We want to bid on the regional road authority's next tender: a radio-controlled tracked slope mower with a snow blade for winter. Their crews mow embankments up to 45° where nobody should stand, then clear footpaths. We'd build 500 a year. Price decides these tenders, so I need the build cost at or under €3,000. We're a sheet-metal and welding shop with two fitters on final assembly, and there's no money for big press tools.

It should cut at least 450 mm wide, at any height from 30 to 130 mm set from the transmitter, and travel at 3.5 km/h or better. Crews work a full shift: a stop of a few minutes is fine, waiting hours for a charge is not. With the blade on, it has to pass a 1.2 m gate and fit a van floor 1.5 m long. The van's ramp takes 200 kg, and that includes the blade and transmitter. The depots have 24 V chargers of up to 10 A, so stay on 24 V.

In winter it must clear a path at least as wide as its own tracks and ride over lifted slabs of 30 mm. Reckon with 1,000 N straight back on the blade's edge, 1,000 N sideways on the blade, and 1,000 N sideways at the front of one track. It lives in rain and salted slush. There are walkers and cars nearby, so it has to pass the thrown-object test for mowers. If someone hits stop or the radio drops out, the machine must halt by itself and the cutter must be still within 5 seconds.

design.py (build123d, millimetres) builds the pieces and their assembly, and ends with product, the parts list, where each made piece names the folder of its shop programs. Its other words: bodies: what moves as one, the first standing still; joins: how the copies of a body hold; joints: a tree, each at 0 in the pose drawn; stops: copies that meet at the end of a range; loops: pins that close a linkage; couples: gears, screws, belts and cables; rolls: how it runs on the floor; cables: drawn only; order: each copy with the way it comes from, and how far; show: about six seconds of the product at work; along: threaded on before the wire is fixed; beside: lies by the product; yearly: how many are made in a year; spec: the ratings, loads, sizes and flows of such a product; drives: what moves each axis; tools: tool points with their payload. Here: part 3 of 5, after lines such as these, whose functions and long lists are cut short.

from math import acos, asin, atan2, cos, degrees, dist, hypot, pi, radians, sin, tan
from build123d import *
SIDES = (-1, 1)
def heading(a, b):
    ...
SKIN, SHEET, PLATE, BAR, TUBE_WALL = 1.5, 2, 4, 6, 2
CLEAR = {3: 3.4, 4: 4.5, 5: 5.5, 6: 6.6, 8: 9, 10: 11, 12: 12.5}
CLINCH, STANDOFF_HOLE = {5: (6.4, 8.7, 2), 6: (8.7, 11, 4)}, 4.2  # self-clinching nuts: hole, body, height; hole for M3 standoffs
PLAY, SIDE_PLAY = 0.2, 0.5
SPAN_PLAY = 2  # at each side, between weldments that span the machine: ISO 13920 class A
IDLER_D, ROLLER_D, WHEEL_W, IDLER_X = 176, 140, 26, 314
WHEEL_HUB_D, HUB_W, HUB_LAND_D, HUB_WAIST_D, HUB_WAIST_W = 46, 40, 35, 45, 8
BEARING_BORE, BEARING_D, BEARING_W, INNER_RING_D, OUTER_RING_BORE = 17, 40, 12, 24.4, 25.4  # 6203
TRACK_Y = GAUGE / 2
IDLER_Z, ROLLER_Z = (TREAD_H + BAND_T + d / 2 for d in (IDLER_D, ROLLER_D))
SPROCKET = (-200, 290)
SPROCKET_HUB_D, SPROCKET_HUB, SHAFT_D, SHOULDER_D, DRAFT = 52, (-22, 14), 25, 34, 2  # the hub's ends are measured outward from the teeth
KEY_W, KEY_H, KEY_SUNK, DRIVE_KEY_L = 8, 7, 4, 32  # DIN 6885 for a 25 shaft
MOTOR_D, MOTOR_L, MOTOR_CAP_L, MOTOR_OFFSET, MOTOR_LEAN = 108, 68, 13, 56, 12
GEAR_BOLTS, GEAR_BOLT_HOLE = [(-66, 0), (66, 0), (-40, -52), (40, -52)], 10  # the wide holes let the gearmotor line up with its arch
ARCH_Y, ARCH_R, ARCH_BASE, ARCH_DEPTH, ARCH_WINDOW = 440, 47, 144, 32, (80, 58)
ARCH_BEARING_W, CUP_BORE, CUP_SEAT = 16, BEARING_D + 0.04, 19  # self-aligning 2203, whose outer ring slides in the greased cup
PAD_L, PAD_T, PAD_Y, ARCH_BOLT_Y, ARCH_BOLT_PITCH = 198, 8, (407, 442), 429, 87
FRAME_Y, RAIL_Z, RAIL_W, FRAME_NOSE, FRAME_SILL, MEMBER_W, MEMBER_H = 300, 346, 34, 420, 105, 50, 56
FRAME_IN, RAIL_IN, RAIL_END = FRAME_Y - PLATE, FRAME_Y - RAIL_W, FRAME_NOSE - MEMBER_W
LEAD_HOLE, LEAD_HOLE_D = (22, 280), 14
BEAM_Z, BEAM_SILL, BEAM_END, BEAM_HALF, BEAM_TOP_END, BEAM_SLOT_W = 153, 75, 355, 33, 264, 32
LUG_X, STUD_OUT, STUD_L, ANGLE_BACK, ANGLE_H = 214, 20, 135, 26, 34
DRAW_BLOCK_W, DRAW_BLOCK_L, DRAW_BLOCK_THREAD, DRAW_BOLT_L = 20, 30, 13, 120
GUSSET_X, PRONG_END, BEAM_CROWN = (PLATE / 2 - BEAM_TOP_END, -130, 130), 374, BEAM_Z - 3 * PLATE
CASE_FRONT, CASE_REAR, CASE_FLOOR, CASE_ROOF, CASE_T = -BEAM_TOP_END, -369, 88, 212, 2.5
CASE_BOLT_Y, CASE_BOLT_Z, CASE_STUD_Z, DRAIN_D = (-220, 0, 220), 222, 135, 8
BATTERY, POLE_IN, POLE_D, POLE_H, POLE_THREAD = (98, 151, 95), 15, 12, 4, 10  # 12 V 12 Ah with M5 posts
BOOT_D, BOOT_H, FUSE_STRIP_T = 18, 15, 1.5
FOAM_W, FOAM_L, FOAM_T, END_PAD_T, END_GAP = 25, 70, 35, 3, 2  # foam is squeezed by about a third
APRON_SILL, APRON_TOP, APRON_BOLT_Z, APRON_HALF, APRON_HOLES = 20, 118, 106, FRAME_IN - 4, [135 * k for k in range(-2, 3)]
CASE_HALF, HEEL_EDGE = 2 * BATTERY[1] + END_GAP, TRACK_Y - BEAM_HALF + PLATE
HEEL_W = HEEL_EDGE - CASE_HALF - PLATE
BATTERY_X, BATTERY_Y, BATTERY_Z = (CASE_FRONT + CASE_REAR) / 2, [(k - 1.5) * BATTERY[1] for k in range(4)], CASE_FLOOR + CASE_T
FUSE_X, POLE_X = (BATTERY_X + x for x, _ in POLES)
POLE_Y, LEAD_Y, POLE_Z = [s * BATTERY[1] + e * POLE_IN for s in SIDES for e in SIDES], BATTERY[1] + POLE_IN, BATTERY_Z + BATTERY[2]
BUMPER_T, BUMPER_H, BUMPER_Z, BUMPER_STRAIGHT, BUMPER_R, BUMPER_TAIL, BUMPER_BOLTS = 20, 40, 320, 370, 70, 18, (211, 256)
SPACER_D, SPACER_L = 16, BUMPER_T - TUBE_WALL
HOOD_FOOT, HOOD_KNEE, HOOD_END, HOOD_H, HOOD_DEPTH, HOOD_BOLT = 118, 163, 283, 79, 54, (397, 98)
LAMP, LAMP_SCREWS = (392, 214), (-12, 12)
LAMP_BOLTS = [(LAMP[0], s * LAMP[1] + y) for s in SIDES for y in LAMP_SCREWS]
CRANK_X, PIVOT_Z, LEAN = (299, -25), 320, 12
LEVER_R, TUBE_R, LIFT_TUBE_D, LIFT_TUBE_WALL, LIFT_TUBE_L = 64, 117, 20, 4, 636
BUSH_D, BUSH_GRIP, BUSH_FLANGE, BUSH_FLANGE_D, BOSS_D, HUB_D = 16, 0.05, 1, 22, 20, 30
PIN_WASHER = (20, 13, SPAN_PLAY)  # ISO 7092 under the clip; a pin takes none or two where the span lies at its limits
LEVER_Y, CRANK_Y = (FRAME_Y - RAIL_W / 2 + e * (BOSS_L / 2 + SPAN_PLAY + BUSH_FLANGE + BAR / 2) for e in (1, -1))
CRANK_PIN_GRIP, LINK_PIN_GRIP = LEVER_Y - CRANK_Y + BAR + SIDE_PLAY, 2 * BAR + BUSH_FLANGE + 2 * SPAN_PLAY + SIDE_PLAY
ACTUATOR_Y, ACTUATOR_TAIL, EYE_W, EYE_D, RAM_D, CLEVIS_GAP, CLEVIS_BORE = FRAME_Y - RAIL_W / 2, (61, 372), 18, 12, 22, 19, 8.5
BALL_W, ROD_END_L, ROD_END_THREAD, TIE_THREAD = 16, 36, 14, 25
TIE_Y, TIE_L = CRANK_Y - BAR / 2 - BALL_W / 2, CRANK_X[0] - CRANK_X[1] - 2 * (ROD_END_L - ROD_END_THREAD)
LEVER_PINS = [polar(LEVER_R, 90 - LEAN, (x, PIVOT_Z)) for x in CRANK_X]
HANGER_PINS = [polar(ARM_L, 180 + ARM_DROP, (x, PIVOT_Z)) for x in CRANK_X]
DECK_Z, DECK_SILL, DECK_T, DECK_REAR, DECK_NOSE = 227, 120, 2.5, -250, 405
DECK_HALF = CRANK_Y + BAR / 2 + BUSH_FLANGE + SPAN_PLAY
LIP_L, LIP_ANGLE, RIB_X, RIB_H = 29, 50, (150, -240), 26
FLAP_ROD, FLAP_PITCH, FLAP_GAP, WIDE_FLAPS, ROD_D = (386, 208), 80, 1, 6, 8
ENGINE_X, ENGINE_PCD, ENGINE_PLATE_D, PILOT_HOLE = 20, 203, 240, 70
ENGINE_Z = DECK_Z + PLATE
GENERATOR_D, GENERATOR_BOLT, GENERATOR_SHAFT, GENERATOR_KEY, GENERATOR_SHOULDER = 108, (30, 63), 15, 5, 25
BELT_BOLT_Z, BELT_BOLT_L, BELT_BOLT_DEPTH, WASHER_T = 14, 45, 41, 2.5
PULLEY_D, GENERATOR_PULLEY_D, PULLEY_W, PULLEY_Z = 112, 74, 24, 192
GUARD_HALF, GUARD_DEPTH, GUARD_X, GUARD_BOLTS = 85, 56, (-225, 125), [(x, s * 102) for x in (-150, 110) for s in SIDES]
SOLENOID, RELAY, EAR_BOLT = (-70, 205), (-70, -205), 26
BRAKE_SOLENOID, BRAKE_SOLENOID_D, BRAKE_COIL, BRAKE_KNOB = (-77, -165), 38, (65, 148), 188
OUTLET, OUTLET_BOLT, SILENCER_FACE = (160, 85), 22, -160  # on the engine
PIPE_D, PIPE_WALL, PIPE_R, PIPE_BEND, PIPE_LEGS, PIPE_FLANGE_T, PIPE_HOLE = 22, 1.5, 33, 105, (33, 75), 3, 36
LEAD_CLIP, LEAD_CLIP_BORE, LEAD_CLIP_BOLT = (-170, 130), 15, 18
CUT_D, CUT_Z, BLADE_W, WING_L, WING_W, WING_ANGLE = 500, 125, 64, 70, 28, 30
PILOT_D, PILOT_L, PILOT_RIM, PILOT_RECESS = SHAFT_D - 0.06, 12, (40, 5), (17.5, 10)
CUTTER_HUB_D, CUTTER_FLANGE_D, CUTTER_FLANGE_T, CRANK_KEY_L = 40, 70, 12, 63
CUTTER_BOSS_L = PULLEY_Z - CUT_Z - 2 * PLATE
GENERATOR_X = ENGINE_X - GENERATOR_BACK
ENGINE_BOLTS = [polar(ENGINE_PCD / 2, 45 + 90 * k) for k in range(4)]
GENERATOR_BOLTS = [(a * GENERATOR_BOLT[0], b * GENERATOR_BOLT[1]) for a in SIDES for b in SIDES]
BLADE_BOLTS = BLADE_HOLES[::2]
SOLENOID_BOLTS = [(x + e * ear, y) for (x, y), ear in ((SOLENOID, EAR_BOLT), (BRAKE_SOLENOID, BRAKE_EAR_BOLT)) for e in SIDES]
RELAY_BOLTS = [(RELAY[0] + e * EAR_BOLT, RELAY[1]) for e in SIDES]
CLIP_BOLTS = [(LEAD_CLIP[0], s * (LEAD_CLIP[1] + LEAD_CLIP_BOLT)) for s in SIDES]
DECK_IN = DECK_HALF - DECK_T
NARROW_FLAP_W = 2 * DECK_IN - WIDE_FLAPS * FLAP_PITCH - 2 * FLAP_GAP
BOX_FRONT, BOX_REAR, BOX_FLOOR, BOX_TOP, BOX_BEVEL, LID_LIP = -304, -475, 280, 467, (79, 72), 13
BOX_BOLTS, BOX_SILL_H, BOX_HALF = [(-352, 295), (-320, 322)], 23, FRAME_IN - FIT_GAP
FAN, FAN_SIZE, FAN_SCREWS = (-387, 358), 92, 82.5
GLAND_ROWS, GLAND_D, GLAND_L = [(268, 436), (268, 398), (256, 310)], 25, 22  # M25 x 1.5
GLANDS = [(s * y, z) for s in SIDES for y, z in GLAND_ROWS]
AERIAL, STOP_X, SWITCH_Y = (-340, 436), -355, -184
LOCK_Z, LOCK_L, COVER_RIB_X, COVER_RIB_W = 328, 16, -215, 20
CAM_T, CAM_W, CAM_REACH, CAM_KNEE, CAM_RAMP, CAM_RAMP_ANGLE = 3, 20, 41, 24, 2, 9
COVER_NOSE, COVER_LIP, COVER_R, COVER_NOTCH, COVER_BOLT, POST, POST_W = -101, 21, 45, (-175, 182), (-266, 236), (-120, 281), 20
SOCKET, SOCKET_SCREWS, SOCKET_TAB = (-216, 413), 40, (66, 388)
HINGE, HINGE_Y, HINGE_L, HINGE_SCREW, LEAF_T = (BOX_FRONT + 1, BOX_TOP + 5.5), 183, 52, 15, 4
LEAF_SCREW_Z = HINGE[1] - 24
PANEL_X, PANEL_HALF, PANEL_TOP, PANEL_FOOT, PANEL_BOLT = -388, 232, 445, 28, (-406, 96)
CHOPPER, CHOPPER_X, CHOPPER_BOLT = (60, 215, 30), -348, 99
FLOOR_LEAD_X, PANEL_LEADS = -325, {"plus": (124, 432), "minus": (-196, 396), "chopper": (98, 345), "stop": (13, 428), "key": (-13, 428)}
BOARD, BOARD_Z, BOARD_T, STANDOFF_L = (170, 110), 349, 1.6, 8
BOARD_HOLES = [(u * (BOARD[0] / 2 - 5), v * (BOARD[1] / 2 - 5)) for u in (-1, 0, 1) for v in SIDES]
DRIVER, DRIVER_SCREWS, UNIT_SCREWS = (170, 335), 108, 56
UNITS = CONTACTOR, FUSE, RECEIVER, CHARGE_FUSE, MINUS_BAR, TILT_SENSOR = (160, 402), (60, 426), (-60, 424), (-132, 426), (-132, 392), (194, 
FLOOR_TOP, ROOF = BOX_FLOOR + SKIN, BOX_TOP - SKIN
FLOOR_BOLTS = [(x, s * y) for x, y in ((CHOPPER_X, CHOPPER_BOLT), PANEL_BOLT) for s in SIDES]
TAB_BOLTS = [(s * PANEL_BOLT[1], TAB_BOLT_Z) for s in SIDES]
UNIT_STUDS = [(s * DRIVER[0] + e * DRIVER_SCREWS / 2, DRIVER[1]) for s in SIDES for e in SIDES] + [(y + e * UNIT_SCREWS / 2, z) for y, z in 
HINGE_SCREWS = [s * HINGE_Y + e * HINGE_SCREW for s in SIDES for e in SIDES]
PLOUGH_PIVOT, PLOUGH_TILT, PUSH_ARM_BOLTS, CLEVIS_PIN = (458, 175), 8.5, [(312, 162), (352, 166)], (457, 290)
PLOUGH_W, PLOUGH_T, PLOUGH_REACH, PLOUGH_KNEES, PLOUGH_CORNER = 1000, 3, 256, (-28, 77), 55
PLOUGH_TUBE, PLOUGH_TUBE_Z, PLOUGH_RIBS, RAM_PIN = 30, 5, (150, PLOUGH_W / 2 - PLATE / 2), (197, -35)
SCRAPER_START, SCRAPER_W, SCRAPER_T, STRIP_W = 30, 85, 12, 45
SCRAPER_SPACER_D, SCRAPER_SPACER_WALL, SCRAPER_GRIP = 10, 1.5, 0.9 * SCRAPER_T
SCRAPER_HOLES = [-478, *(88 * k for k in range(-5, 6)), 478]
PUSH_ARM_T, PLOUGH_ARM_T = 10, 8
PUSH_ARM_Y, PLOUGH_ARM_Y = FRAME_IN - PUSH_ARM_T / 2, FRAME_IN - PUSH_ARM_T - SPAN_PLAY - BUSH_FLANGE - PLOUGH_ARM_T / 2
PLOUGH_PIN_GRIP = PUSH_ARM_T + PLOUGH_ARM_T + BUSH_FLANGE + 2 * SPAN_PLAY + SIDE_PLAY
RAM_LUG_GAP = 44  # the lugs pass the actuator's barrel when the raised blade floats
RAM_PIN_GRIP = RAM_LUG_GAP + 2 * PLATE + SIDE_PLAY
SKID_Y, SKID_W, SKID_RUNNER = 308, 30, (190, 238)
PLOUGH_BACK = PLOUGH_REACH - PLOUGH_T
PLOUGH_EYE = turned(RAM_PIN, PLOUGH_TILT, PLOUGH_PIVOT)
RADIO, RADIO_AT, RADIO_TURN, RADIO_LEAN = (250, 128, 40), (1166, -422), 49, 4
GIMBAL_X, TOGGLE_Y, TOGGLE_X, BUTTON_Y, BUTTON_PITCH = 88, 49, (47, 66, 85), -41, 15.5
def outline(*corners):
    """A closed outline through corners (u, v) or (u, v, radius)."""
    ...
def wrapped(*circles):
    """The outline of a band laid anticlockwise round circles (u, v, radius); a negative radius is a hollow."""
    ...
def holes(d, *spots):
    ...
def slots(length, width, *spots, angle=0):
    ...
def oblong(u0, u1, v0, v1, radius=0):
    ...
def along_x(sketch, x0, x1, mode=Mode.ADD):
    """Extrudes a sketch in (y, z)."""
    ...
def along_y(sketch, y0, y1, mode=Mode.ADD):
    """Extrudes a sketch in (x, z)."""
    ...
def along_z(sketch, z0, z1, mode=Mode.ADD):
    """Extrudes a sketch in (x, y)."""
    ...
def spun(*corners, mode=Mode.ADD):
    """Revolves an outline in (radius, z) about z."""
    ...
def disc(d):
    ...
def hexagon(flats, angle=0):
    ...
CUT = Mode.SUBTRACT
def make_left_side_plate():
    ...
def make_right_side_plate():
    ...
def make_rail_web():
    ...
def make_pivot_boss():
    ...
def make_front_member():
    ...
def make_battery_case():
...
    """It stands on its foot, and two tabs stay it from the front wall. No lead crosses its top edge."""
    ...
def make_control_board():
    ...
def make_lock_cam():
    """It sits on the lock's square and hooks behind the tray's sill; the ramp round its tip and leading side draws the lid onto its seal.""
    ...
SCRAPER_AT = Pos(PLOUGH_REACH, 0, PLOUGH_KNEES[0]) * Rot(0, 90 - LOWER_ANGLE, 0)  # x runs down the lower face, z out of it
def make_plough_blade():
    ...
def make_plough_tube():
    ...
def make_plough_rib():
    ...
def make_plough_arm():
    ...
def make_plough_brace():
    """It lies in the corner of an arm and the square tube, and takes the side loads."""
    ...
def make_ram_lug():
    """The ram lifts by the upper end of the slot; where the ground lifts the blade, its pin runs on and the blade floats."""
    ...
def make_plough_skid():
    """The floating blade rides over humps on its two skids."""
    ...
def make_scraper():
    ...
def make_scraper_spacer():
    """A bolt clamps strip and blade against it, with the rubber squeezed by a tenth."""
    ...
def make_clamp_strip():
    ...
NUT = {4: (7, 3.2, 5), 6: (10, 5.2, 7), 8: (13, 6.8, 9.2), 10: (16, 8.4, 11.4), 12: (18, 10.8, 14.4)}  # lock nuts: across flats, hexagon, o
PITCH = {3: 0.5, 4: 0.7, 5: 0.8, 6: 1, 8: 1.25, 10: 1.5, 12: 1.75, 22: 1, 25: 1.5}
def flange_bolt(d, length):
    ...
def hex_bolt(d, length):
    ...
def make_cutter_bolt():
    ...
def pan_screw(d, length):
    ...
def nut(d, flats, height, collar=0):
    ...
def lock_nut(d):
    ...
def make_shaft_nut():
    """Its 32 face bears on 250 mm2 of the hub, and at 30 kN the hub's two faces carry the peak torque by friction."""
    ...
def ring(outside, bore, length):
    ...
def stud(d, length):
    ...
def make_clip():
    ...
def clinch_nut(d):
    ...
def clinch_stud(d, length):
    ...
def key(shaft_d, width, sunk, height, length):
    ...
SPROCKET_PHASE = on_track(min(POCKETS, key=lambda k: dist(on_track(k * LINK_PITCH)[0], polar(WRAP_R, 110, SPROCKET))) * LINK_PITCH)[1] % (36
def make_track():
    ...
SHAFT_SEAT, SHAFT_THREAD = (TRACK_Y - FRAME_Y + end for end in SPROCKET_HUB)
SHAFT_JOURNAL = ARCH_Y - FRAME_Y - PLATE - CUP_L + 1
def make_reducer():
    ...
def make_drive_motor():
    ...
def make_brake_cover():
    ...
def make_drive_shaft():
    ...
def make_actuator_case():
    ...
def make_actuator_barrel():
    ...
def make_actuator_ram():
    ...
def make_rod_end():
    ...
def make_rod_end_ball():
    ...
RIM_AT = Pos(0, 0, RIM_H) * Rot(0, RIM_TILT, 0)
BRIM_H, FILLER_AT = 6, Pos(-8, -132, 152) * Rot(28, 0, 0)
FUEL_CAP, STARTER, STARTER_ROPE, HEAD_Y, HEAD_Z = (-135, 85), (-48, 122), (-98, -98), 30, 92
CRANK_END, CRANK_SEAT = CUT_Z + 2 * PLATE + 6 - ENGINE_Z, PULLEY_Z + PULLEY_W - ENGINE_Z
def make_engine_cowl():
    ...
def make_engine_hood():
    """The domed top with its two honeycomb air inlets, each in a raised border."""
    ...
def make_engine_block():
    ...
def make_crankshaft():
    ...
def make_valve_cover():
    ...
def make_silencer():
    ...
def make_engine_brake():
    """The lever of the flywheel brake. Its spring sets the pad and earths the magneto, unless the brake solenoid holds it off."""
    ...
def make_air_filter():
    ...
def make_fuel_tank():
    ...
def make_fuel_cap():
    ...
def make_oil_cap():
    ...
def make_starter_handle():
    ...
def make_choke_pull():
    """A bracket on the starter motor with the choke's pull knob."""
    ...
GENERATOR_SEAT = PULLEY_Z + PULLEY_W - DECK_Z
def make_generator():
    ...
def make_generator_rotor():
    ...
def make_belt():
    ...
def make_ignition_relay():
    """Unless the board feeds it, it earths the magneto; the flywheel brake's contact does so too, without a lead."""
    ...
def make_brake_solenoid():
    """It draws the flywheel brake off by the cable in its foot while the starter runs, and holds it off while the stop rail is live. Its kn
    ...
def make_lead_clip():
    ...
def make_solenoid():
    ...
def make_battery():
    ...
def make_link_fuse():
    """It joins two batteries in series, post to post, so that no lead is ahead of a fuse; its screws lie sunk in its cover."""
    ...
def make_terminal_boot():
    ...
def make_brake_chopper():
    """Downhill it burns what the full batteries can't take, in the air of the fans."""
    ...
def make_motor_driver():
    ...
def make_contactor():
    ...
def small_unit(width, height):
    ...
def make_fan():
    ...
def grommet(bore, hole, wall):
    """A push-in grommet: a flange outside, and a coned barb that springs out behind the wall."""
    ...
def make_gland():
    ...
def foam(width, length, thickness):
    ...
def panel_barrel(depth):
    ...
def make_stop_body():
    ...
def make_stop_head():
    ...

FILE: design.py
def make_key_switch():
    with BuildPart() as switch:
        spun((0, 0), (15, 0), (14, 10), (0, 10))
        along_z(slots(28, 7, (0, 0)), 10, 24)
        panel_barrel(30)
    return switch.part


def lock_plug(gap, mode=Mode.ADD):
    spun((0, -LOCK_L + gap), (7 + gap, -LOCK_L + gap), (7 + gap, -gap), (9 + gap, -gap), (9 + gap, 4), (0, 4), mode=mode)


def make_lock_body():
    with BuildPart() as body:
        spun((0, 4), (14, 4, 2), (14, 0), (11, 0), (11, PLAY - LOCK_L), (0, PLAY - LOCK_L))
        lock_plug(0.05, CUT)
    return body.part


def make_lock_plug():
    with BuildPart() as plug:
        lock_plug(0)
        along_z(slots(40, 5, (0, 0)), 4.5, 20)
        along_z(slots(16, 5, (0, 0)), 4, 4.5)
        along_z(oblong(-4, 4, -4, 4), PLAY - LOCK_L - CAM_T, -LOCK_L)
        along_z(disc(5), -LOCK_L - CAM_T, 8 - LOCK_L, CUT)
    return plug.part


def make_aerial():
    with BuildPart() as aerial:
        spun((0, -10), (6, -10), (6, 0), (8.5, 0), (8.5, 6), (7.5, 8), (7, 62, 3), (0, 62))
    return aerial.part


def make_socket():
    with BuildPart() as socket:
        along_z(wrapped((-SOCKET_SCREWS / 2, 0, 7), (0, -2, 15), (SOCKET_SCREWS / 2, 0, 7), (0, 2, 15)), 0, 6)
        along_z(oblong(-14, 14, -14, 14, 5), 6, 14)
        along_x(holes(7, (13, 12)), -11, 11)
        along_z(disc(21), -24, 0)
        along_z(holes(CLEAR[4], *[(e * SOCKET_SCREWS / 2, 0) for e in SIDES]), 0, 6, CUT)
    return socket.part


LEAF_DROP, LEAF_TOP, LEAF_THREAD = HINGE[1] - BOX_TOP, 2.5, 7.2


def make_fixed_leaf():
    """It goes down the box's front wall; its shoulder stops the other leaf when the lid is fully open."""
    half, wall, screw = HINGE_L / 2, BOX_FRONT - HINGE[0], LEAF_SCREW_Z - HINGE[1]
    with BuildPart() as leaf:
        along_y(outline((wall, screw - 9), (wall + LEAF_T, screw - 9), (wall + LEAF_T, -LEAF_DROP), (0, -LEAF_DROP), (wall, -2 * LEAF_DROP)), -half, half)
        along_y(oblong(6, 8, -3, LEAF_TOP), -half, half)
        for s in SIDES:
            along_y(disc(2 * LEAF_DROP - 0.4) + oblong(0, 7, -3, LEAF_TOP) + oblong(0, wall + LEAF_T, -LEAF_DROP, 0), *sorted((s * half / 2, s * half)))
        along_y(disc(4), -half, half)
        for s in SIDES:
            along_y(disc(6), s * half, s * (half + 1))
        along_x(holes(CLEAR[5], *[(e * HINGE_SCREW, screw) for e in SIDES]), wall, wall + LEAF_T, CUT)
    return leaf.part


def make_lid_leaf():
    half = HINGE_L / 2
    with BuildPart() as leaf:
        along_y(outline((-6, -LEAF_DROP), (-29, -LEAF_DROP), (-29, LEAF_TOP, 2), (-6, LEAF_TOP)), -half, half)
        along_y(disc(2 * LEAF_DROP - 0.4) + oblong(-7, -2, 0.2 - LEAF_DROP, LEAF_TOP) - disc(4.1), 0.1 - half / 2, half / 2 - 0.1)
        along_z(holes(5, *[(-HINGE_SCREW, e * HINGE_SCREW) for e in SIDES]), -LEAF_DROP, LEAF_THREAD - LEAF_DROP, CUT)
    return leaf.part


def make_lamp():
    with BuildPart() as lamp:
        along_z(oblong(-10, 10, -20, 20, 2), 0, 16)
        along_x(oblong(-42, 42, 16, 58, 6), -18, 22)
        along_x(oblong(-40, 40, 18, 56, 4), 18, 21, CUT)
        along_x(oblong(-38, 38, 20, 54, 2), 21, 22, CUT)
        for y in range(-35, 36, 10):
            along_z(oblong(-18, -10, y - 2.5, y + 2.5), 16, 58, CUT)
        along_z(holes(6, *[(0, y) for y in LAMP_SCREWS]), 0, 12, CUT)
    return lamp.part


def make_lamp_lens():
    with BuildPart() as lens:
        along_x(oblong(-40, 40, 18, 56, 4), 18, 21)
        with Locations(Plane.YZ.offset(21) * Pos(0, 37)):
            with GridLocations(12.5, 16, 6, 2):
                Cone(5.5, 2, 3, align=(Align.CENTER, Align.CENTER, Align.MIN))
    return lens.part


# Bought: transmitter, with its face on z = 0

BEZEL, TOGGLES = (83, 56), [(s * x, TOGGLE_Y) for s in SIDES for x in TOGGLE_X]
HANDLE_ROOT, HANDLE_D, PAD_H = (104, 49), 13, 5


def make_radio_case():
    width, height, depth = RADIO
    plan = outline(*[(a * x, b * y, r) for a, b, x, y, r in ((1, -1, width / 2 - 9, height / 2, 14), (1, 1, width / 2 + 2, 0, 150), (1, 1, width / 2 - 9, height / 2, 14),
                                                            (-1, 1, width / 2 - 9, height / 2, 14), (-1, 1, width / 2 + 2, 0, 150), (-1, -1, width / 2 - 9, height / 2, 14))])
    with BuildPart() as case:
        along_z(plan, -depth, 0)
        fillet(case.edges().filter_by(Plane.XY), 5)
        for s in SIDES:
            extrude(Pos(s * (GIMBAL_X - 2), 0) * oblong(-32, 32, -35, 35, 16), PAD_H, taper=25)
        roots = [(a * HANDLE_ROOT[0], b * HANDLE_ROOT[1]) for a in SIDES for b in SIDES]
        along_z(holes(HANDLE_D + 8, *roots), -6, 2)
        along_z(holes(HANDLE_D + PLAY, *roots), 0, 2, CUT)
        along_z(holes(1.6, *[(s * x, TOGGLE_Y) for s in SIDES for x in (21, 31)]), -2, 0, CUT)
        along_z(plan - offset(plan, -0.6, mode=Mode.PRIVATE), -depth / 2 - 0.4, 0.4 - depth / 2, CUT)
    return case.part


def make_radio_handle():
    x, y = HANDLE_ROOT
    with BuildPart() as handle:
        with BuildLine() as path:
            FilletPolyline((x, -y, 0), (x, -y, 16), (x + 52, -y - 17, 26), (x + 52, y + 17, 26), (x, y, 16), (x, y, 0), radius=12)
        sweep(holes(HANDLE_D, (x, -y)), path.line)
        along_y(holes(HANDLE_D + 1.5, (x + 52, 26)), -40, 40)
    return handle.part


def make_radio_gimbal():
    with BuildPart() as gimbal:
        spun((0, 0), (27, 0), (26, 3), (0, 3))
        along_x(holes(22, (0, 0)) & oblong(-12, 12, 0, 12), -20, 20)
        along_z(oblong(-13, 13, -4.5, 4.5), 7, 12, CUT)
        for x in (-18, -16, 16, 18):
            along_x(disc(24) - disc(21) & oblong(-12, 12, 3, 12), x - 0.3, x + 0.3, CUT)
        spun((0, 5), (2, 5), (2, 18), (5.5, 20), (6, 30, 1), (0, 30))
    return gimbal.part


def make_radio_bezel():
    with BuildPart() as bezel:
        along_z(oblong(-BEZEL[0] / 2, BEZEL[0] / 2, -BEZEL[1] / 2, BEZEL[1] / 2, 4) - oblong(-34, 34, -19, 21), 0, 1.5)
    return bezel.part


def make_radio_screen():
    with BuildPart() as screen:
        along_z(oblong(-34, 34, -19, 21), 0, 1)
    return screen.part


def make_radio_switch_plate():
    with BuildPart() as plate:
        along_z(slots(52, 17, (0, 0)), 0, 1)
    return plate.part


def make_radio_toggle():
    with BuildPart() as toggle:
        along_z(hexagon(10), 0, 3)
        spun((0, 3), (3.2, 3), (3.2, 8), (1.3, 8), (2, 20, 1), (0, 20))
    return toggle.part


def knob(d, height):
    with BuildPart() as part:
        spun((0, 0), (d / 2, 0), (0.45 * d, height, 1.5), (0, height))
    return part.part


# Places that several copies share

UP, DOWN, AHEAD, ASTERN = (0, 0, 1), (0, 0, -1), (1, 0, 0), (-1, 0, 0)


def side(s, spot, y):
    """The point at spot (x, z), y out from the middle on side s."""
    return spot[0], s * y, spot[1]


def outward(s, spot, y, way=1):
    """A place there whose z axis points outward, or inward for way -1."""
    return aim(side(s, spot, y), (0, s * way, 0), AHEAD)


def swung(point, angle):
    """A place at point, turned about y so that its x axis rises by angle."""
    return Pos(*point) * Rot(0, -angle, 0)


def about_turn(s):
    return Rot(0, 0, 90 - 90 * s)


IDLERS = [(s, (e * IDLER_X, IDLER_Z)) for s in SIDES for e in SIDES]
AXLES = IDLERS + [(s, (0, ROLLER_Z)) for s in SIDES]
TENSIONERS = [aim((e * IDLER_X, s * (TRACK_Y + BEAM_HALF), IDLER_Z), (0, 0, s * e), (e, 0, 0)) for s in SIDES for e in SIDES]
WEB_Y = TRACK_Y - BEAM_HALF
INNER_LUGS = [aim((BEAM_END - BAR / 2, s * (WEB_Y - STUD_OUT), IDLER_Z), (0, 0, -s), AHEAD) for s in SIDES]
DRAW_BOLTS = [aim((x, s * (WEB_Y - STUD_OUT), IDLER_Z), way) for s in SIDES for x, way in ((CASE_REAR, ASTERN), (BEAM_END, AHEAD))]

DRIVES = [Location(Plane(side(s, SPROCKET, FRAME_Y), x_dir=(-s * cos(radians(MOTOR_LEAN)), 0, s * sin(radians(MOTOR_LEAN))), z_dir=(0, s, 0))) for s in SIDES]
SHAFTS = [aim(side(s, SPROCKET, FRAME_Y), (0, s, 0), (cos(radians(SPROCKET_PHASE)), 0, sin(radians(SPROCKET_PHASE)))) for s in SIDES]
ARCHES = [Pos(side(s, SPROCKET, ARCH_Y)) * about_turn(s) for s in SIDES]
PADS = [Pos(SPROCKET[0], s * ARCH_BOLT_Y, BEAM_Z) * about_turn(s) for s in SIDES]
FRONT_PIVOT, REAR_PIVOT = ((x, PIVOT_Z) for x in CRANK_X)
HANGERS = [(s, spot) for spot in HANGER_PINS for s in SIDES]
ACTUATORS = [(side(s, ACTUATOR_TAIL, ACTUATOR_Y), side(s, LEVER_PINS[0], ACTUATOR_Y)) for s in SIDES] + [(side(0, CLEVIS_PIN, 0), side(0, PLOUGH_EYE, 0))]
ACTUATOR_RISE = [heading(tail[::2], eye[::2]) for tail, eye in ACTUATORS]
CLEVISES = [(1, ACTUATORS[0][0]), (-1, ACTUATORS[1][0]), (-1, ACTUATORS[2][0])]
CLEVIS_HALF = CLEVIS_GAP / 2 + PLATE
ENGINE_AT, GENERATOR_AT, DECK_UNDER = Pos(ENGINE_X, 0, ENGINE_Z), Pos(GENERATOR_X, 0, DECK_Z), DECK_Z - DECK_T
FLAP_Y = [FLAP_GAP - DECK_IN + (FLAP_PITCH - FLAP_GAP) / 2 + k * FLAP_PITCH for k in range(WIDE_FLAPS)] + [DECK_IN - FLAP_GAP - NARROW_FLAP_W / 2]
PLOUGH_AT = swung(side(0, PLOUGH_PIVOT, 0), PLOUGH_TILT)
RAM_PIN_AT, APRON_AT = outward(-1, PLOUGH_EYE, RAM_PIN_GRIP / 2, -1), Pos(CASE_REAR, 0, 0)
OUTLET_AT = ENGINE_AT * Pos(OUTLET[0], SILENCER_FACE, OUTLET[1])
LOCK_AT = aim((BOX_REAR, 0, LOCK_Z), ASTERN, UP)
RADIO_PLACE = Pos(*RADIO_AT, 66.3) * Rot(0, 0, RADIO_TURN) * Rot(90 - RADIO_LEAN, 0, 0)


def on_panel(y, z, height=0):
    return aim((PANEL_X - height, y, z), ASTERN, (0, -1, 0))


if __name__ == "__main__":
    m6x10, m6x12, m6x16, m8x16, m8x20, m8x25 = (flange_bolt(*size) for size in ((6, 10), (6, 12), (6, 16), (8, 16), (8, 20), (8, 25)))
    m4_nut, m6_nut, m8_nut, m10_nut = (lock_nut(d) for d in (4, 6, 8, 10))
    bush, clip, rod_end, ball = make_pivot_bush(), make_clip(), make_rod_end(), make_rod_end_ball()

    def copies(piece, places):
        return [place * piece for place in places]

    bearing_places = [outward(s, spot, TRACK_Y + e * (HUB_W / 2 - BEARING_W), e) for s, spot in AXLES for e in SIDES]
    crank_face, arm_face = CRANK_Y + BAR / 2, PLOUGH_ARM_Y + PLOUGH_ARM_T / 2
    pin_gap = SIDE_PLAY / 2
    crank_pins = [outward(s, spot, y, way) for spot, y, way in ((FRONT_PIVOT, LEVER_Y + (BAR + SIDE_PLAY) / 2, -1), (REAR_PIVOT, crank_face - 2 * BAR - BUSH_FLANGE - pin_gap, 1)) for s in SIDES]
    link_pins = [outward(s, spot, crank_face - BAR - pin_gap) for s, spot in HANGERS]
    plough_pins = [outward(s, PLOUGH_PIVOT, FRAME_IN + pin_gap, -1) for s in SIDES]
    pins = [(at, grip) for places, grip in ((crank_pins, CRANK_PIN_GRIP), (link_pins, LINK_PIN_GRIP), (plough_pins, PLOUGH_PIN_GRIP), ([RAM_PIN_AT], RAM_PIN_GRIP)) for at in places]
    apron_studs = [APRON_AT * aim((0, y, APRON_BOLT_Z), ASTERN) for y in APRON_HOLES]
    case_studs = [aim((CASE_REAR, y, CASE_STUD_Z), ASTERN) for y in CASE_BOLT_Y]
    lead_clips = [Pos(LEAD_CLIP[0], s * LEAD_CLIP[1], DECK_Z) * about_turn(s) for s in SIDES]
    scraper_bolts = [PLOUGH_AT * SCRAPER_AT * Pos(SCRAPER_START + STRIP_W / 2, y) for y in SCRAPER_HOLES]
    lead_grommets = [Pos(x, s * LEAD_Y, z) for x, z in ((POLE_X, CASE_ROOF), (FLOOR_LEAD_X, FLOOR_TOP)) for s in SIDES] + [on_panel(*spot) for spot in PANEL_LEADS.values()]
    socket_screws = [aim((COVER_NOSE, SOCKET[0] + e * SOCKET_SCREWS / 2, SOCKET[1]), AHEAD) for e in SIDES]
    assembly = Compound(children=[
        Pos(0, -FRAME_Y, 0) * make_right_side_plate(),  # Right side plate-1
        Pos(0, FRAME_Y, 0) * make_left_side_plate(),  # Left side plate-1
        *copies(make_rail_web(), [Pos(0, s * (RAIL_IN + PLATE / 2), RAIL_Z - PLATE) for s in SIDES]),  # Rail web
        *copies(make_pivot_boss(), [outward(s, spot, ACTUATOR_Y) for spot in (FRONT_PIVOT, REAR_PIVOT) for s in SIDES]),  # Pivot boss
        Pos(FRAME_NOSE, 0, RAIL_Z) * make_front_member(),  # Front member-1
        Pos(0, 0, 0) * make_battery_case(),  # Battery case-1
        *copies(make_case_end(), [Pos(0, s * (CASE_HALF + PLATE / 2), 0) for s in SIDES]),  # Case end
        *copies(make_heel_bracket(), [Pos(0, s * (HEEL_EDGE - HEEL_W / 2), 0) for s in SIDES]),  # Heel bracket
        *copies(make_track_beam(), [Pos(0, s * TRACK_Y, 0) * about_turn(s) for s in SIDES]),  # Track beam
        *copies(make_inner_web(), [Pos(0, s * (WEB_Y + PLATE / 2), 0) for s in SIDES]),  # Inner web
        *copies(make_beam_gusset(), [Pos(x, s * FRAME_Y, BEAM_Z - PLATE) * about_turn(s) for s in SIDES for x in GUSSET_X]),  # Beam gusset
        *copies(make_prong_gusset(), [aim((BEAM_TOP_END, s * FRAME_Y, BEAM_CROWN + PLATE / 2), (0, 0, s), AHEAD) for s in SIDES]),  # Prong gusset
        *copies(make_arch_pad(), PADS),  # Arch pad
        *copies(make_tension_lug(), [at * Pos(LUG_X - IDLER_X, STUD_OUT, 0) for at in TENSIONERS] + INNER_LUGS),  # Tension lug
        *copies(make_actuator_lug(), [Pos(side(s, ACTUATOR_TAIL, ACTUATOR_Y + e * (CLEVIS_GAP + PLATE) / 2)) for s in SIDES for e in SIDES]),  # Actuator lug
        *copies(make_idler(), [outward(s, spot, TRACK_Y) for s, spot in IDLERS]),  # Idler
        *copies(make_roller(), [outward(s, spot, TRACK_Y) for s, spot in AXLES[4:]]),  # Roller
        *copies(make_wheel_hub(), [outward(s, spot, TRACK_Y) for s, spot in AXLES]),  # Wheel hub
        *copies(ring(BEARING_D, OUTER_RING_BORE, BEARING_W), bearing_places),  # Wheel bearing outer
        *copies(ring(INNER_RING_D, BEARING_BORE, BEARING_W), bearing_places),  # Wheel bearing inner
        *copies(make_wheel_sleeve(), [outward(s, spot, TRACK_Y, e) for s, spot in AXLES for e in SIDES]),  # Wheel sleeve
        *copies(make_wheel_spacer(), [outward(s, spot, TRACK_Y) for s, spot in AXLES]),  # Wheel spacer
        *copies(make_tension_angle(), TENSIONERS),  # Tension angle
        *copies(stud(10, STUD_L), [at * aim((PLATE - ANGLE_BACK, STUD_OUT, 0), AHEAD) for at in TENSIONERS]),  # Tension stud
        *copies(nut(10, *NUT[10][:2]), [at * aim((LUG_X - IDLER_X + e * BAR / 2, STUD_OUT, 0), (e, 0, 0)) for at in TENSIONERS for e in SIDES]),  # Tension nut
        *copies(make_draw_block(), [outward(s, spot, WEB_Y - DRAW_BLOCK_L / 2, -1) for s, spot in IDLERS]),  # Draw block
        *copies(ring(20, 10.5, SHEET), DRAW_BOLTS),  # Draw washer
        *copies(hex_bolt(10, DRAW_BOLT_L), [at * Pos(0, 0, SHEET) for at in DRAW_BOLTS]),  # Draw bolt
        *copies(flange_bolt(10, 80), [outward(s, spot, TRACK_Y + BEAM_HALF + PLATE) for s, spot in IDLERS]),  # Idler bolt
        *copies(ring(30, 10.5, WASHER_T), [outward(s, spot, TRACK_Y + BEAM_HALF) for s, spot in AXLES[4:]]),  # Roller washer
        *copies(flange_bolt(10, 90), [outward(s, spot, TRACK_Y + BEAM_HALF + WASHER_T) for s, spot in AXLES[4:]]),  # Axle bolt
        *copies(m10_nut, [outward(s, spot, WEB_Y, -1) for s, spot in AXLES[4:]]),  # Axle nut
        *copies(make_track(), [Pos(0, s * TRACK_Y, 0) for s in SIDES]),  # Track
        *copies(make_reducer(), DRIVES),  # Reducer
        *copies(make_drive_motor(), DRIVES),  # Drive motor
        *copies(make_brake_cover(), [at * Pos(0, MOTOR_OFFSET, -MOTOR_L) for at in DRIVES]),  # Motor brake
        *copies(make_drive_shaft(), SHAFTS),  # Drive shaft
        *copies(m8x16, [at * aim((*spot, -PLATE), DOWN) for at in DRIVES for spot in GEAR_BOLTS]),  # Reducer bolt
        *copies(key(SHAFT_D, KEY_W, KEY_SUNK, KEY_H, DRIVE_KEY_L), [at * Pos(0, 0, SHAFT_SEAT + 1) for at in SHAFTS]),  # Sprocket key
        *copies(make_sprocket(), [at * Pos(0, 0, TRACK_Y - FRAME_Y) for at in SHAFTS]),  # Sprocket
        *copies(make_shaft_nut(), [at * Pos(0, 0, SHAFT_THREAD) for at in SHAFTS]),  # Sprocket nut
        *copies(make_arch_plate(), ARCHES),  # Arch plate
        *copies(make_arch_rim(), ARCHES),  # Arch rim
        *copies(make_arch_foot(), [at * Pos(0, 0, PAD_T) for at in PADS]),  # Arch foot
        *copies(make_bearing_cup(), [outward(s, SPROCKET, ARCH_Y - PLATE, -1) for s in SIDES]),  # Bearing cup
        *copies(ring(BEARING_D, OUTER_RING_BORE, ARCH_BEARING_W), [at * Pos(0, 0, SHAFT_JOURNAL) for at in SHAFTS]),  # Arch bearing outer
        *copies(ring(INNER_RING_D, BEARING_BORE, ARCH_BEARING_W), [at * Pos(0, 0, SHAFT_JOURNAL) for at in SHAFTS]),  # Arch bearing inner
        *copies(m8x25, [at * Pos(k * ARCH_BOLT_PITCH, 0, PAD_T + PLATE) for at in PADS for k in (-1, 0, 1)]),  # Arch bolt
        Pos(0, 0, DECK_Z) * make_deck_shell(),  # Deck shell-1
        Pos(ENGINE_X, 0, DECK_SILL) * make_deck_skirt(),  # Deck skirt-1
        Pos(ENGINE_X, 0, DECK_Z) * make_engine_plate(),  # Engine plate-1
        *copies(make_deck_rib(), [Pos(x, 0, DECK_Z) for x in RIB_X]),  # Deck rib
        *copies(make_deck_hanger(), [Pos(side(s, spot, DECK_HALF + BAR / 2)) for s, spot in HANGERS]),  # Deck hanger
        aim(side(0, FLAP_ROD, 0), (0, 1, 0)) * make_flap_rod(),  # Flap rod-1
        aim(side(0, FLAP_ROD, 0), (0, 1, 0)) * make_flap_tube(),  # Flap tube-1
        *copies(m8_nut, [outward(s, FLAP_ROD, DECK_HALF) for s in SIDES]),  # Flap nut
        *copies(make_flap(), [Pos(side(1, FLAP_ROD, y)) for y in FLAP_Y[:-1]]),  # Flap
        Pos(side(1, FLAP_ROD, FLAP_Y[-1])) * make_narrow_flap(),  # Narrow flap-1
        ENGINE_AT * make_engine_block(),  # Engine block-1
        ENGINE_AT * RIM_AT * make_engine_cowl(),  # Engine cowl-1
        ENGINE_AT * RIM_AT * Pos(0, 0, BRIM_H) * make_engine_hood(),  # Engine hood-1
        ENGINE_AT * make_valve_cover(),  # Valve cover-1
        ENGINE_AT * make_silencer(),  # Silencer-1
        OUTLET_AT * make_tail_pipe(),  # Tail pipe-1
        OUTLET_AT * make_tail_flange(),  # Tail flange-1
        *copies(hex_bolt(6, 12), [OUTLET_AT * aim((e * OUTLET_BOLT, -PIPE_FLANGE_T, 0), (0, -1, 0), UP) for e in SIDES]),  # Tail bolt
        ENGINE_AT * make_engine_brake(),  # Engine brake-1
        ENGINE_AT * make_air_filter(),  # Air filter-1
        ENGINE_AT * make_fuel_tank(),  # Fuel tank-1
        ENGINE_AT * Pos(*FUEL_CAP, 248) * make_fuel_cap(),  # Fuel cap-1
        ENGINE_AT * FILLER_AT * make_oil_cap(),  # Oil cap-1
        ENGINE_AT * RIM_AT * Pos(*STARTER_ROPE, BRIM_H) * Rot(0, 0, 95) * make_starter_handle(),  # Starter handle-1
        ENGINE_AT * make_choke_pull(),  # Choke pull-1
        ENGINE_AT * make_crankshaft(),  # Crankshaft-1
        *copies(m8x20, [aim((ENGINE_X + x, y, DECK_UNDER), DOWN) for x, y in ENGINE_BOLTS]),  # Engine bolt
        GENERATOR_AT * make_generator(),  # Generator-1
        GENERATOR_AT * make_generator_rotor(),  # Generator rotor-1
        *copies(make_nut_strip(), [Pos(GENERATOR_X, s * GENERATOR_BOLT[1], DECK_UNDER) for s in SIDES]),  # Nut strip
        *copies(m8x25, [GENERATOR_AT * Pos(x, y, 12) for x, y in GENERATOR_BOLTS]),  # Generator bolt
        aim((RIB_X[1] - PLATE / 2, 0, DECK_Z + BELT_BOLT_Z), ASTERN) * flange_bolt(8, BELT_BOLT_L),  # Belt bolt-1
        GENERATOR_AT * Pos(0, 0, GENERATOR_SEAT - 20) * key(GENERATOR_SHAFT, GENERATOR_KEY, 3, GENERATOR_KEY, 18),  # Generator key-1
        Pos(GENERATOR_X, 0, PULLEY_Z) * make_generator_pulley(),  # Generator pulley-1
        aim((GENERATOR_X, 0, PULLEY_Z), DOWN) * ring(24, 13, WASHER_T),  # Generator washer-1
        aim((GENERATOR_X, 0, PULLEY_Z - WASHER_T), DOWN) * lock_nut(12),  # Generator nut-1
        ENGINE_AT * Pos(0, 0, CRANK_SEAT - 3 - CRANK_KEY_L) * key(SHAFT_D, KEY_W, KEY_SUNK, KEY_H, CRANK_KEY_L),  # Cutter key-1
        Pos(ENGINE_X, 0, PULLEY_Z) * make_crank_pulley(),  # Crank pulley-1
        Pos(ENGINE_X, 0, PULLEY_Z + PULLEY_W / 2) * make_belt(),  # Belt-1
        Pos(0, 0, DECK_UNDER) * make_belt_guard(),  # Belt guard-1
        *copies(m6x10, [aim((x, y, DECK_UNDER - SKIN), DOWN) for x, y in GUARD_BOLTS]),  # Guard bolt
        *copies(clinch_nut(6), [Pos(x, y, DECK_Z) for x, y in GUARD_BOLTS]),  # Guard nut
        Pos(ENGINE_X, 0, PULLEY_Z - CUTTER_BOSS_L) * make_cutter_boss(),  # Cutter boss-1
        *copies(make_cutter_blade(), [Pos(ENGINE_X, 0, CUT_Z + k * PLATE) * Rot(0, 0, 90 * k) for k in (0, 1)]),  # Cutter blade
        Pos(ENGINE_X, 0, CUT_Z) * make_blade_pilot(),  # Blade pilot-1
        *copies(hex_bolt(6, 20), [aim((ENGINE_X + x, y, CUT_Z), DOWN) for x, y in BLADE_BOLTS]),  # Blade bolt
        aim((ENGINE_X, 0, CUT_Z + PILOT_RECESS[1] - PILOT_RIM[1]), DOWN) * make_cutter_bolt(),  # Cutter bolt-1
        Pos(*SOLENOID, DECK_Z) * make_solenoid(),  # Starter solenoid-1
        Pos(*BRAKE_SOLENOID, DECK_Z) * make_brake_solenoid(),  # Brake solenoid-1
        *copies(m6x16, [aim((x, y, DECK_UNDER), DOWN) for x, y in SOLENOID_BOLTS]),  # Solenoid bolt
        *copies(m6_nut, [Pos(x, y, DECK_Z + 2) for x, y in SOLENOID_BOLTS]),  # Solenoid nut
        Pos(*RELAY, DECK_Z) * make_ignition_relay(),  # Ignition relay-1
        *copies(make_lead_clip(), lead_clips),  # Lead clip
        *copies(m6x16, [aim((x, y, DECK_UNDER), DOWN) for x, y in RELAY_BOLTS + CLIP_BOLTS]),  # Deck bolt
        *copies(m6_nut, [Pos(x, y, DECK_Z + 2) for x, y in RELAY_BOLTS + CLIP_BOLTS]),  # Deck nut
        swung(side(0, FRONT_PIVOT, 0), -LEAN) * Pos(0, 0, TUBE_R) * make_lift_tube(),  # Lift tube-1
        *copies(make_lift_lever(), [swung(side(s, FRONT_PIVOT, LEVER_Y), -LEAN) for s in SIDES]),  # Lift lever
        *copies(make_front_crank(), [swung(side(s, FRONT_PIVOT, CRANK_Y), -LEAN) for s in SIDES]),  # Front crank
        *copies(make_rear_crank(), [swung(side(s, REAR_PIVOT, CRANK_Y), -LEAN) for s in SIDES]),  # Rear crank
        *copies(make_crank_hub(), [Pos(side(s, REAR_PIVOT, CRANK_Y - BAR)) for s in SIDES]),  # Crank hub
        *copies(bush, [outward(s, FRONT_PIVOT, LEVER_Y - BAR / 2) for s in SIDES]),  # Pivot bush
        *copies(bush, [outward(s, spot, crank_face, -1) for spot in (FRONT_PIVOT, HANGER_PINS[0], REAR_PIVOT, HANGER_PINS[1]) for s in SIDES]),  # Pivot bush
        *copies(bush, [outward(s, REAR_PIVOT, crank_face - 2 * BAR) for s in SIDES]),  # Pivot bush
        *copies(bush, [outward(s, PLOUGH_PIVOT, arm_face, -1) for s in SIDES]),  # Pivot bush
        *copies(make_crank_pin(), crank_pins),  # Crank pin
        *copies(make_link_pin(), link_pins),  # Link pin
        *copies(make_plough_pin(), plough_pins),  # Plough pin
        RAM_PIN_AT * make_ram_pin(),  # Ram pin-1
        *copies(ring(*PIN_WASHER), [at * Pos(0, 0, grip - SPAN_PLAY) for at, grip in pins[2:-1]]),  # Pin washer
        *copies(clip, [at * Pos(0, 0, grip) for at, grip in pins]),  # Pin clip
        *copies(make_actuator_case(), [swung(tail, rise) for (tail, _), rise in zip(ACTUATORS, ACTUATOR_RISE)]),  # Actuator case
        *copies(make_actuator_barrel(), [swung(tail, rise) for (tail, _), rise in zip(ACTUATORS, ACTUATOR_RISE)]),  # Actuator barrel
        *copies(make_actuator_ram(), [swung(eye, rise) for (_, eye), rise in zip(ACTUATORS, ACTUATOR_RISE)]),  # Actuator ram
        *copies(make_clevis_sleeve(), [aim(point, (0, s, 0)) for s, point in CLEVISES]),  # Clevis sleeve
        *copies(flange_bolt(8, 40), [aim(point, (0, s, 0)) * Pos(0, 0, CLEVIS_HALF) for s, point in CLEVISES]),  # Clevis bolt
        *copies(m8_nut, [aim(point, (0, -s, 0)) * Pos(0, 0, CLEVIS_HALF) for s, point in CLEVISES]),  # Clevis nut
        *copies(make_lever_sleeve(), [outward(s, LEVER_PINS[0], ACTUATOR_Y) for s in SIDES]),  # Lever sleeve
        *copies(flange_bolt(8, 80), [outward(s, LEVER_PINS[0], LEVER_Y + BAR / 2) for s in SIDES]),  # Lever bolt
        *copies(flange_bolt(8, 35), [outward(s, LEVER_PINS[1], crank_face) for s in SIDES]),  # Crank bolt
        *copies(m8_nut, [outward(s, spot, TIE_Y - BALL_W / 2, -1) for spot in LEVER_PINS for s in SIDES]),  # Lever nut
        *copies(rod_end, [swung(side(s, spot, TIE_Y), way) for spot, way in zip(LEVER_PINS, (180, 0)) for s in SIDES]),  # Rod end
        *copies(ball, [Pos(side(s, spot, TIE_Y)) for spot in LEVER_PINS for s in SIDES]),  # Rod end ball
        *copies(make_tie_rod(), [aim(side(s, LEVER_PINS[1], TIE_Y), AHEAD) * Pos(0, 0, (CRANK_X[0] - CRANK_X[1]) / 2) for s in SIDES]),  # Tie rod
        *copies(nut(8, 13, 4), [aim(side(s, spot, TIE_Y), way) * Pos(0, 0, ROD_END_L) for spot, way in zip(LEVER_PINS, (ASTERN, AHEAD)) for s in SIDES]),  # Jam nut
        Pos(0, 0, 0) * make_box_tray(),  # Box tray-1
        *copies(make_cover_bracket(), [Pos(COVER_BOLT[0], s * COVER_BOLT[1], ROOF) for s in SIDES]),  # Cover bracket
        *copies(m8x16, [outward(s, spot, FRAME_Y) for s in SIDES for spot in BOX_BOLTS]),  # Box bolt
        *copies(m8_nut, [outward(s, spot, BOX_HALF - SKIN, -1) for s in SIDES for spot in BOX_BOLTS]),  # Box nut
        *copies(clinch_nut(6), [aim((COVER_BOLT[0], s * COVER_BOLT[1], ROOF - SHEET), DOWN) for s in SIDES]),  # Clinch nut
        *copies(clinch_nut(5), [aim((BOX_FRONT - SKIN, y, LEAF_SCREW_Z), ASTERN) for y in HINGE_SCREWS]),  # Hinge nut
        *copies(make_gland(), [aim((BOX_FRONT, y, z), AHEAD, UP) for y, z in GLANDS]),  # Gland
        *copies(nut(GLAND_D, 32, 6), [aim((BOX_FRONT - SKIN, y, z), ASTERN, UP) for y, z in GLANDS]),  # Gland nut
        *copies(grommet(9, LEAD_HOLE_D, PLATE), [Pos(LEAD_HOLE[0], s * LEAD_HOLE[1], RAIL_Z) for s in SIDES]),  # Rail grommet
        *copies(make_fan(), [outward(s, FAN, BOX_HALF - SKIN, -1) for s in SIDES]),  # Fan
        *copies(pan_screw(4.8, 13), [outward(s, FAN, BOX_HALF) * Pos(a * FAN_SCREWS / 2, b * FAN_SCREWS / 2) for s in SIDES for a in SIDES for b in SIDES]),  # Fan screw
        outward(-1, AERIAL, BOX_HALF) * make_aerial(),  # Aerial-1
        outward(-1, AERIAL, BOX_HALF - SKIN, -1) * nut(12, 18, 6),  # Aerial nut-1
        *copies(make_battery(), [Pos(BATTERY_X, y, BATTERY_Z) * Rot(0, 0, 180 * k) for k, y in enumerate(BATTERY_Y)]),  # Battery
        *copies(make_link_fuse(), [Pos(FUSE_X, s * BATTERY[1], POLE_Z + POLE_H) for s in SIDES]),  # Link fuse
        *copies(pan_screw(5, 8), [Pos(x, y, POLE_Z + POLE_H + under) for x, under in ((FUSE_X, FUSE_STRIP_T), (POLE_X, 0)) for y in POLE_Y]),  # Terminal screw
        *copies(make_terminal_boot(), [Pos(POLE_X, y, POLE_Z) for y in POLE_Y]),  # Terminal boot
        *copies(foam(FOAM_L, FOAM_W, END_PAD_T), [outward(s, (BATTERY_X, BATTERY_Z + BATTERY[2] / 2), CASE_HALF, -1) for s in SIDES]),  # Wall pad
        Pos(0, 0, 0) * make_battery_cover(),  # Battery cover-1
        *copies(foam(FOAM_W, FOAM_L, FOAM_T), [aim((BATTERY_X, y, CASE_ROOF - SKIN), DOWN, AHEAD) for y in BATTERY_Y]),  # Battery pad
        *copies(clinch_stud(6, 12), [at * Pos(0, 0, -CASE_T) for at in case_studs]),  # Case stud
        *copies(m6_nut, [at * Pos(0, 0, SKIN) for at in case_studs]),  # Case nut
        *copies(clinch_nut(6), [aim((CASE_FRONT, y, CASE_BOLT_Z), AHEAD) for y in CASE_BOLT_Y]),  # Case clinch nut
        *copies(m6x10, [aim((CASE_FRONT - CASE_T - SKIN, y, CASE_BOLT_Z), ASTERN) for y in CASE_BOLT_Y]),  # Case bolt
        *copies(grommet(9, LEAD_HOLE_D, SKIN), lead_grommets),  # Lead grommet
        Pos(CHOPPER_X, 0, FLOOR_TOP) * make_brake_chopper(),  # Brake chopper-1
        Pos(0, 0, 0) * make_electrics_plate(),  # Electrics plate-1
        *copies(m6x12, [aim((x, y, BOX_FLOOR), DOWN) for x, y in FLOOR_BOLTS]),  # Floor bolt
        *copies(m6_nut, [Pos(x, y, FLOOR_TOP + SHEET) for x, y in FLOOR_BOLTS]),  # Floor nut
        *copies(m6x12, [aim((BOX_FRONT, y, z), AHEAD) for y, z in TAB_BOLTS]),  # Tab bolt
        *copies(m6_nut, [aim((BOX_FRONT - SKIN - SHEET, y, z), ASTERN) for y, z in TAB_BOLTS]),  # Tab nut

        *copies(ring(STANDOFF_HOLE, 3, STANDOFF_L), [on_panel(u, BOARD_Z + v, -SHEET) for u, v in BOARD_HOLES]),  # Standoff
        on_panel(0, BOARD_Z, STANDOFF_L - SHEET) * make_control_board(),  # Control board-1
        *copies(pan_screw(3, 6), [on_panel(u, BOARD_Z + v, STANDOFF_L - SHEET + BOARD_T) for u, v in BOARD_HOLES]),  # Board screw
        *copies(make_motor_driver(), [on_panel(s * DRIVER[0], DRIVER[1]) for s in SIDES]),  # Motor driver
        on_panel(*CONTACTOR) * make_contactor(),  # Contactor-1
        on_panel(*FUSE) * small_unit(36, 20),  # Main fuse-1
        on_panel(*RECEIVER) * small_unit(30, 15),  # Receiver-1
        on_panel(*CHARGE_FUSE) * small_unit(26, 20),  # Charge fuse-1
        on_panel(*MINUS_BAR) * small_unit(22, 20),  # Minus bar-1
        on_panel(*TILT_SENSOR) * small_unit(20, 15),  # Tilt sensor-1
        *copies(clinch_stud(4, 12), [on_panel(y, z, -SHEET) for y, z in UNIT_STUDS]),  # Unit stud
        *copies(m4_nut, [on_panel(y, z, 4) for y, z in UNIT_STUDS]),  # Unit nut
        *copies(make_cover_post(), [Pos(POST[0], s * POST[1], RAIL_Z + POST_H / 2) for s in SIDES]),  # Cover post
        *copies(m6x16, [aim((POST[0], s * POST[1], RAIL_Z - PLATE), DOWN) for s in SIDES]),  # Post bolt
        Pos(0, 0, 0) * make_motor_cover(),  # Motor cover-1
        Pos(COVER_RIB_X, 0, ROOF) * make_cover_rib(),  # Cover rib-1
        *copies(m6x10, [Pos(x, s * y, BOX_TOP) for x, y in (POST, COVER_BOLT) for s in SIDES]),  # Cover bolt
        aim((COVER_NOSE, *SOCKET), AHEAD, (0, 1, 0)) * make_socket(),  # Charging socket-1
        *copies(pan_screw(4, 14), [at * Pos(0, 0, 6) for at in socket_screws]),  # Socket screw
        *copies(m4_nut, [at * aim((0, 0, -SKIN), DOWN) for at in socket_screws]),  # Socket nut
        *copies(make_fixed_leaf(), [Pos(side(s, HINGE, HINGE_Y)) for s in SIDES]),  # Fixed leaf
        *copies(make_lid_leaf(), [Pos(side(s, HINGE, HINGE_Y)) for s in SIDES]),  # Lid leaf
        *copies(pan_screw(5, 8), [aim((HINGE[0] - HINGE_SCREW, y, ROOF), DOWN) for y in HINGE_SCREWS] + [aim((BOX_FRONT + LEAF_T, y, LEAF_SCREW_Z), AHEAD) for y in HINGE_SCREWS]),  # Hinge screw
        Pos(0, 0, 0) * make_box_lid(),  # Box lid-1
        Pos(0, 0, 0) * make_lid_seal(),  # Lid seal-1
        Pos(STOP_X, 0, BOX_TOP) * make_stop_body(),  # Stop switch-1
        Pos(STOP_X, 0, BOX_TOP) * make_stop_head(),  # Stop button-1
        SWITCH_AT * make_key_switch(),  # Key switch-1
        LOCK_AT * make_lock_body(),  # Lock body-1
        LOCK_AT * make_lock_plug(),  # Lock plug-1
        LOCK_AT * Pos(0, 0, -LOCK_L) * Rot(180, 0, 0) * make_lock_cam(),  # Lock cam-1
        LOCK_AT * aim((0, 0, -LOCK_L - CAM_T), DOWN) * pan_screw(5, 10),  # Lock screw-1
        *copies(nut(22, 26, 4), [at * aim((0, 0, -SKIN), DOWN, (0, 1, 0)) for at in (Pos(STOP_X, 0, BOX_TOP), SWITCH_AT, LOCK_AT)]),  # Panel nut
        *copies(make_lamp(), [Pos(LAMP[0], s * LAMP[1], RAIL_Z) for s in SIDES]),  # Lamp
        *copies(make_lamp_lens(), [Pos(LAMP[0], s * LAMP[1], RAIL_Z) for s in SIDES]),  # Lamp lens
        *copies(m6x12, [aim((x, y, RAIL_Z - PLATE), DOWN) for x, y in LAMP_BOLTS]),  # Lamp bolt
        Pos(FRAME_NOSE, 0, RAIL_Z) * make_lamp_bridge(),  # Lamp bridge-1
        *copies(m8x20, [Pos(HOOD_BOLT[0], s * HOOD_BOLT[1], RAIL_Z + SHEET) for s in SIDES]),  # Bridge bolt
        *copies(m8_nut, [aim((HOOD_BOLT[0], s * HOOD_BOLT[1], RAIL_Z - PLATE), DOWN) for s in SIDES]),  # Bridge nut
        Pos(FRAME_NOSE + BUMPER_T / 2, 0, BUMPER_Z) * make_bumper(),  # Bumper-1
        *copies(make_bumper_cap(), [Pos(FRAME_NOSE + BUMPER_T / 2 - BUMPER_R - BUMPER_TAIL, s * (BUMPER_STRAIGHT + BUMPER_R), BUMPER_Z) for s in SIDES]),  # Bumper cap
        *copies(make_bumper_spacer(), [aim((FRAME_NOSE + SPACER_L / 2, s * y, BUMPER_Z), AHEAD) for s in SIDES for y in BUMPER_BOLTS]),  # Bumper spacer
        *copies(make_clevis_plate(), [Pos(side(s, CLEVIS_PIN, (CLEVIS_GAP + PLATE) / 2)) for s in SIDES]),  # Clevis plate
        *copies(flange_bolt(10, 40), [aim((FRAME_NOSE + BUMPER_T, s * y, BUMPER_Z), AHEAD) for s in SIDES for y in BUMPER_BOLTS]),  # Bumper bolt
        *copies(m10_nut, [aim((FRAME_NOSE - PLATE, s * y, BUMPER_Z), ASTERN, (0, 1, 0)) for s in SIDES for y in BUMPER_BOLTS]),  # Bumper nut
        *copies(make_push_arm(), [Pos(side(s, PLOUGH_PIVOT, PUSH_ARM_Y)) for s in SIDES]),  # Push arm
        *copies(flange_bolt(10, 30), [outward(s, spot, FRAME_IN - PUSH_ARM_T, -1) for s in SIDES for spot in PUSH_ARM_BOLTS]),  # Push arm bolt
        *copies(m10_nut, [outward(s, spot, FRAME_Y) for s in SIDES for spot in PUSH_ARM_BOLTS]),  # Push arm nut
        PLOUGH_AT * make_plough_blade(),  # Plough blade-1
        PLOUGH_AT * Pos(PLOUGH_BACK - PLOUGH_TUBE / 2, 0, PLOUGH_TUBE_Z) * make_plough_tube(),  # Plough tube-1
        *copies(make_plough_rib(), [PLOUGH_AT * Pos(0, s * y, 0) for s in SIDES for y in PLOUGH_RIBS]),  # Plough rib
        *copies(make_plough_arm(), [PLOUGH_AT * Pos(0, s * PLOUGH_ARM_Y, 0) for s in SIDES]),  # Plough arm
        *copies(make_plough_brace(), [PLOUGH_AT * aim((0, s * (arm_face - PLOUGH_ARM_T), PLOUGH_TUBE_Z), (0, 0, s), AHEAD) for s in SIDES]),  # Plough brace
        *copies(make_ram_lug(), [PLOUGH_AT * Pos(0, s * (RAM_LUG_GAP + PLATE) / 2, 0) for s in SIDES]),  # Ram lug
        *copies(make_plough_skid(), [PLOUGH_AT * Pos(0, s * SKID_Y, 0) for s in SIDES]),  # Plough skid
        PLOUGH_AT * SCRAPER_AT * make_scraper(),  # Scraper-1
        PLOUGH_AT * SCRAPER_AT * Pos(0, 0, SCRAPER_GRIP) * make_clamp_strip(),  # Clamp strip-1
        *copies(make_scraper_spacer(), [at * Pos(0, 0, SCRAPER_GRIP / 2) for at in scraper_bolts + apron_studs]),  # Scraper spacer
        *copies(flange_bolt(6, 20), [at * aim((0, 0, -PLOUGH_T), DOWN) for at in scraper_bolts]),  # Scraper bolt
        APRON_AT * make_rear_apron(),  # Rear apron-1
        APRON_AT * Pos(-SCRAPER_GRIP, 0, 0) * make_apron_strip(),  # Apron strip-1
        *copies(clinch_stud(6, 30), [at * Pos(0, 0, -CASE_T) for at in apron_studs]),  # Apron stud
        *copies(m6_nut, [at * Pos(0, 0, SCRAPER_GRIP + PLATE) for at in apron_studs]),  # Apron nut
        RADIO_PLACE * make_radio_case(),  # Transmitter case-1
        *copies(make_radio_handle(), [RADIO_PLACE * about_turn(s) for s in SIDES]),  # Transmitter handle
        *copies(make_radio_gimbal(), [RADIO_PLACE * Pos(s * (GIMBAL_X - 2), 0, PAD_H) for s in SIDES]),  # Transmitter stick
        RADIO_PLACE * make_radio_bezel(),  # Transmitter bezel-1
        RADIO_PLACE * make_radio_screen(),  # Transmitter screen-1
        *copies(make_radio_switch_plate(), [RADIO_PLACE * Pos(s * TOGGLE_X[1], TOGGLE_Y) for s in SIDES]),  # Transmitter switch plate
        *copies(make_radio_toggle(), [RADIO_PLACE * Pos(*spot, 1) for spot in TOGGLES]),  # Transmitter toggle
        RADIO_PLACE * Pos(0, 44) * knob(21, 14),  # Transmitter knob-1
        *copies(knob(9, 4), [RADIO_PLACE * Pos((k - 2.5) * BUTTON_PITCH, BUTTON_Y) for k in range(5)]),  # Transmitter button
        RADIO_PLACE * Pos(2.5 * BUTTON_PITCH, BUTTON_Y) * knob(9, 4),  # Transmitter power button-1
    ])


# The product

ORANGE, SLATE, BLACK = "#f4641e paint", "#3a4058 paint", "#17171a paint"
ZINC, PLASTIC, RUBBER = "zinc steel", "#1d1e22 plastic", "black rubber"
YELLOW_ZINC = "brass"
S235, S355, DC01, TURNING_STEEL = "mild steel S235", "structural steel S355", "steel DC01", "free-cutting steel 11SMnPb30"


def made(material, finish, *names):
    return {name: {"folder": name.lower().replace(" ", "_"), "material": material, "finish": finish} for name in names}


def standard(size, *names, **more):
    return {name: {"bought": size, **more} for name in names}


def bought(what, finish, grams, *threads, material="steel"):
    return {"bought": what, "finish": finish, "material": material, "grams": grams, **({"threads": list(threads)} if threads else {})}


def thread(d, start, end, male=False, spot=(0, 0)):
    return {"male": male, "d": d, "pitch": PITCH[d], "from": [*spot, start], "to": [*spot, end]}


def bolts(d, length, *names):
    """The serrated flange locks a bolt that has no lock nut."""
    grams = round(0.0062 * d * d * (length + 3.2 * d))
    return {name: bought(f"flange bolt DIN 6921 M{d}x{length} 8.8, serrated, yellow zinc", YELLOW_ZINC, grams, thread(d, 0, -length, True)) for name in names}


ENGINE = "four-stroke petrol motor (engine RV225), 224 cc, 4.4 kW at 3200 rpm, vertical shaft, 1.2 l tank, 24 V electric start, spring-applied flywheel brake with earthing contact"
GEARMOTOR = "brushless motor 24 V 750 W 3000 rpm, geared 27:1, with Hall sensors and spring-applied brake"
ACTUATOR = "linear actuator 24 V 50 W 2000 N at 7 mm/s, stroke 50, self-locking lead screw that holds 4000 N, with end switches, potentiometer and a sealed M12 socket"
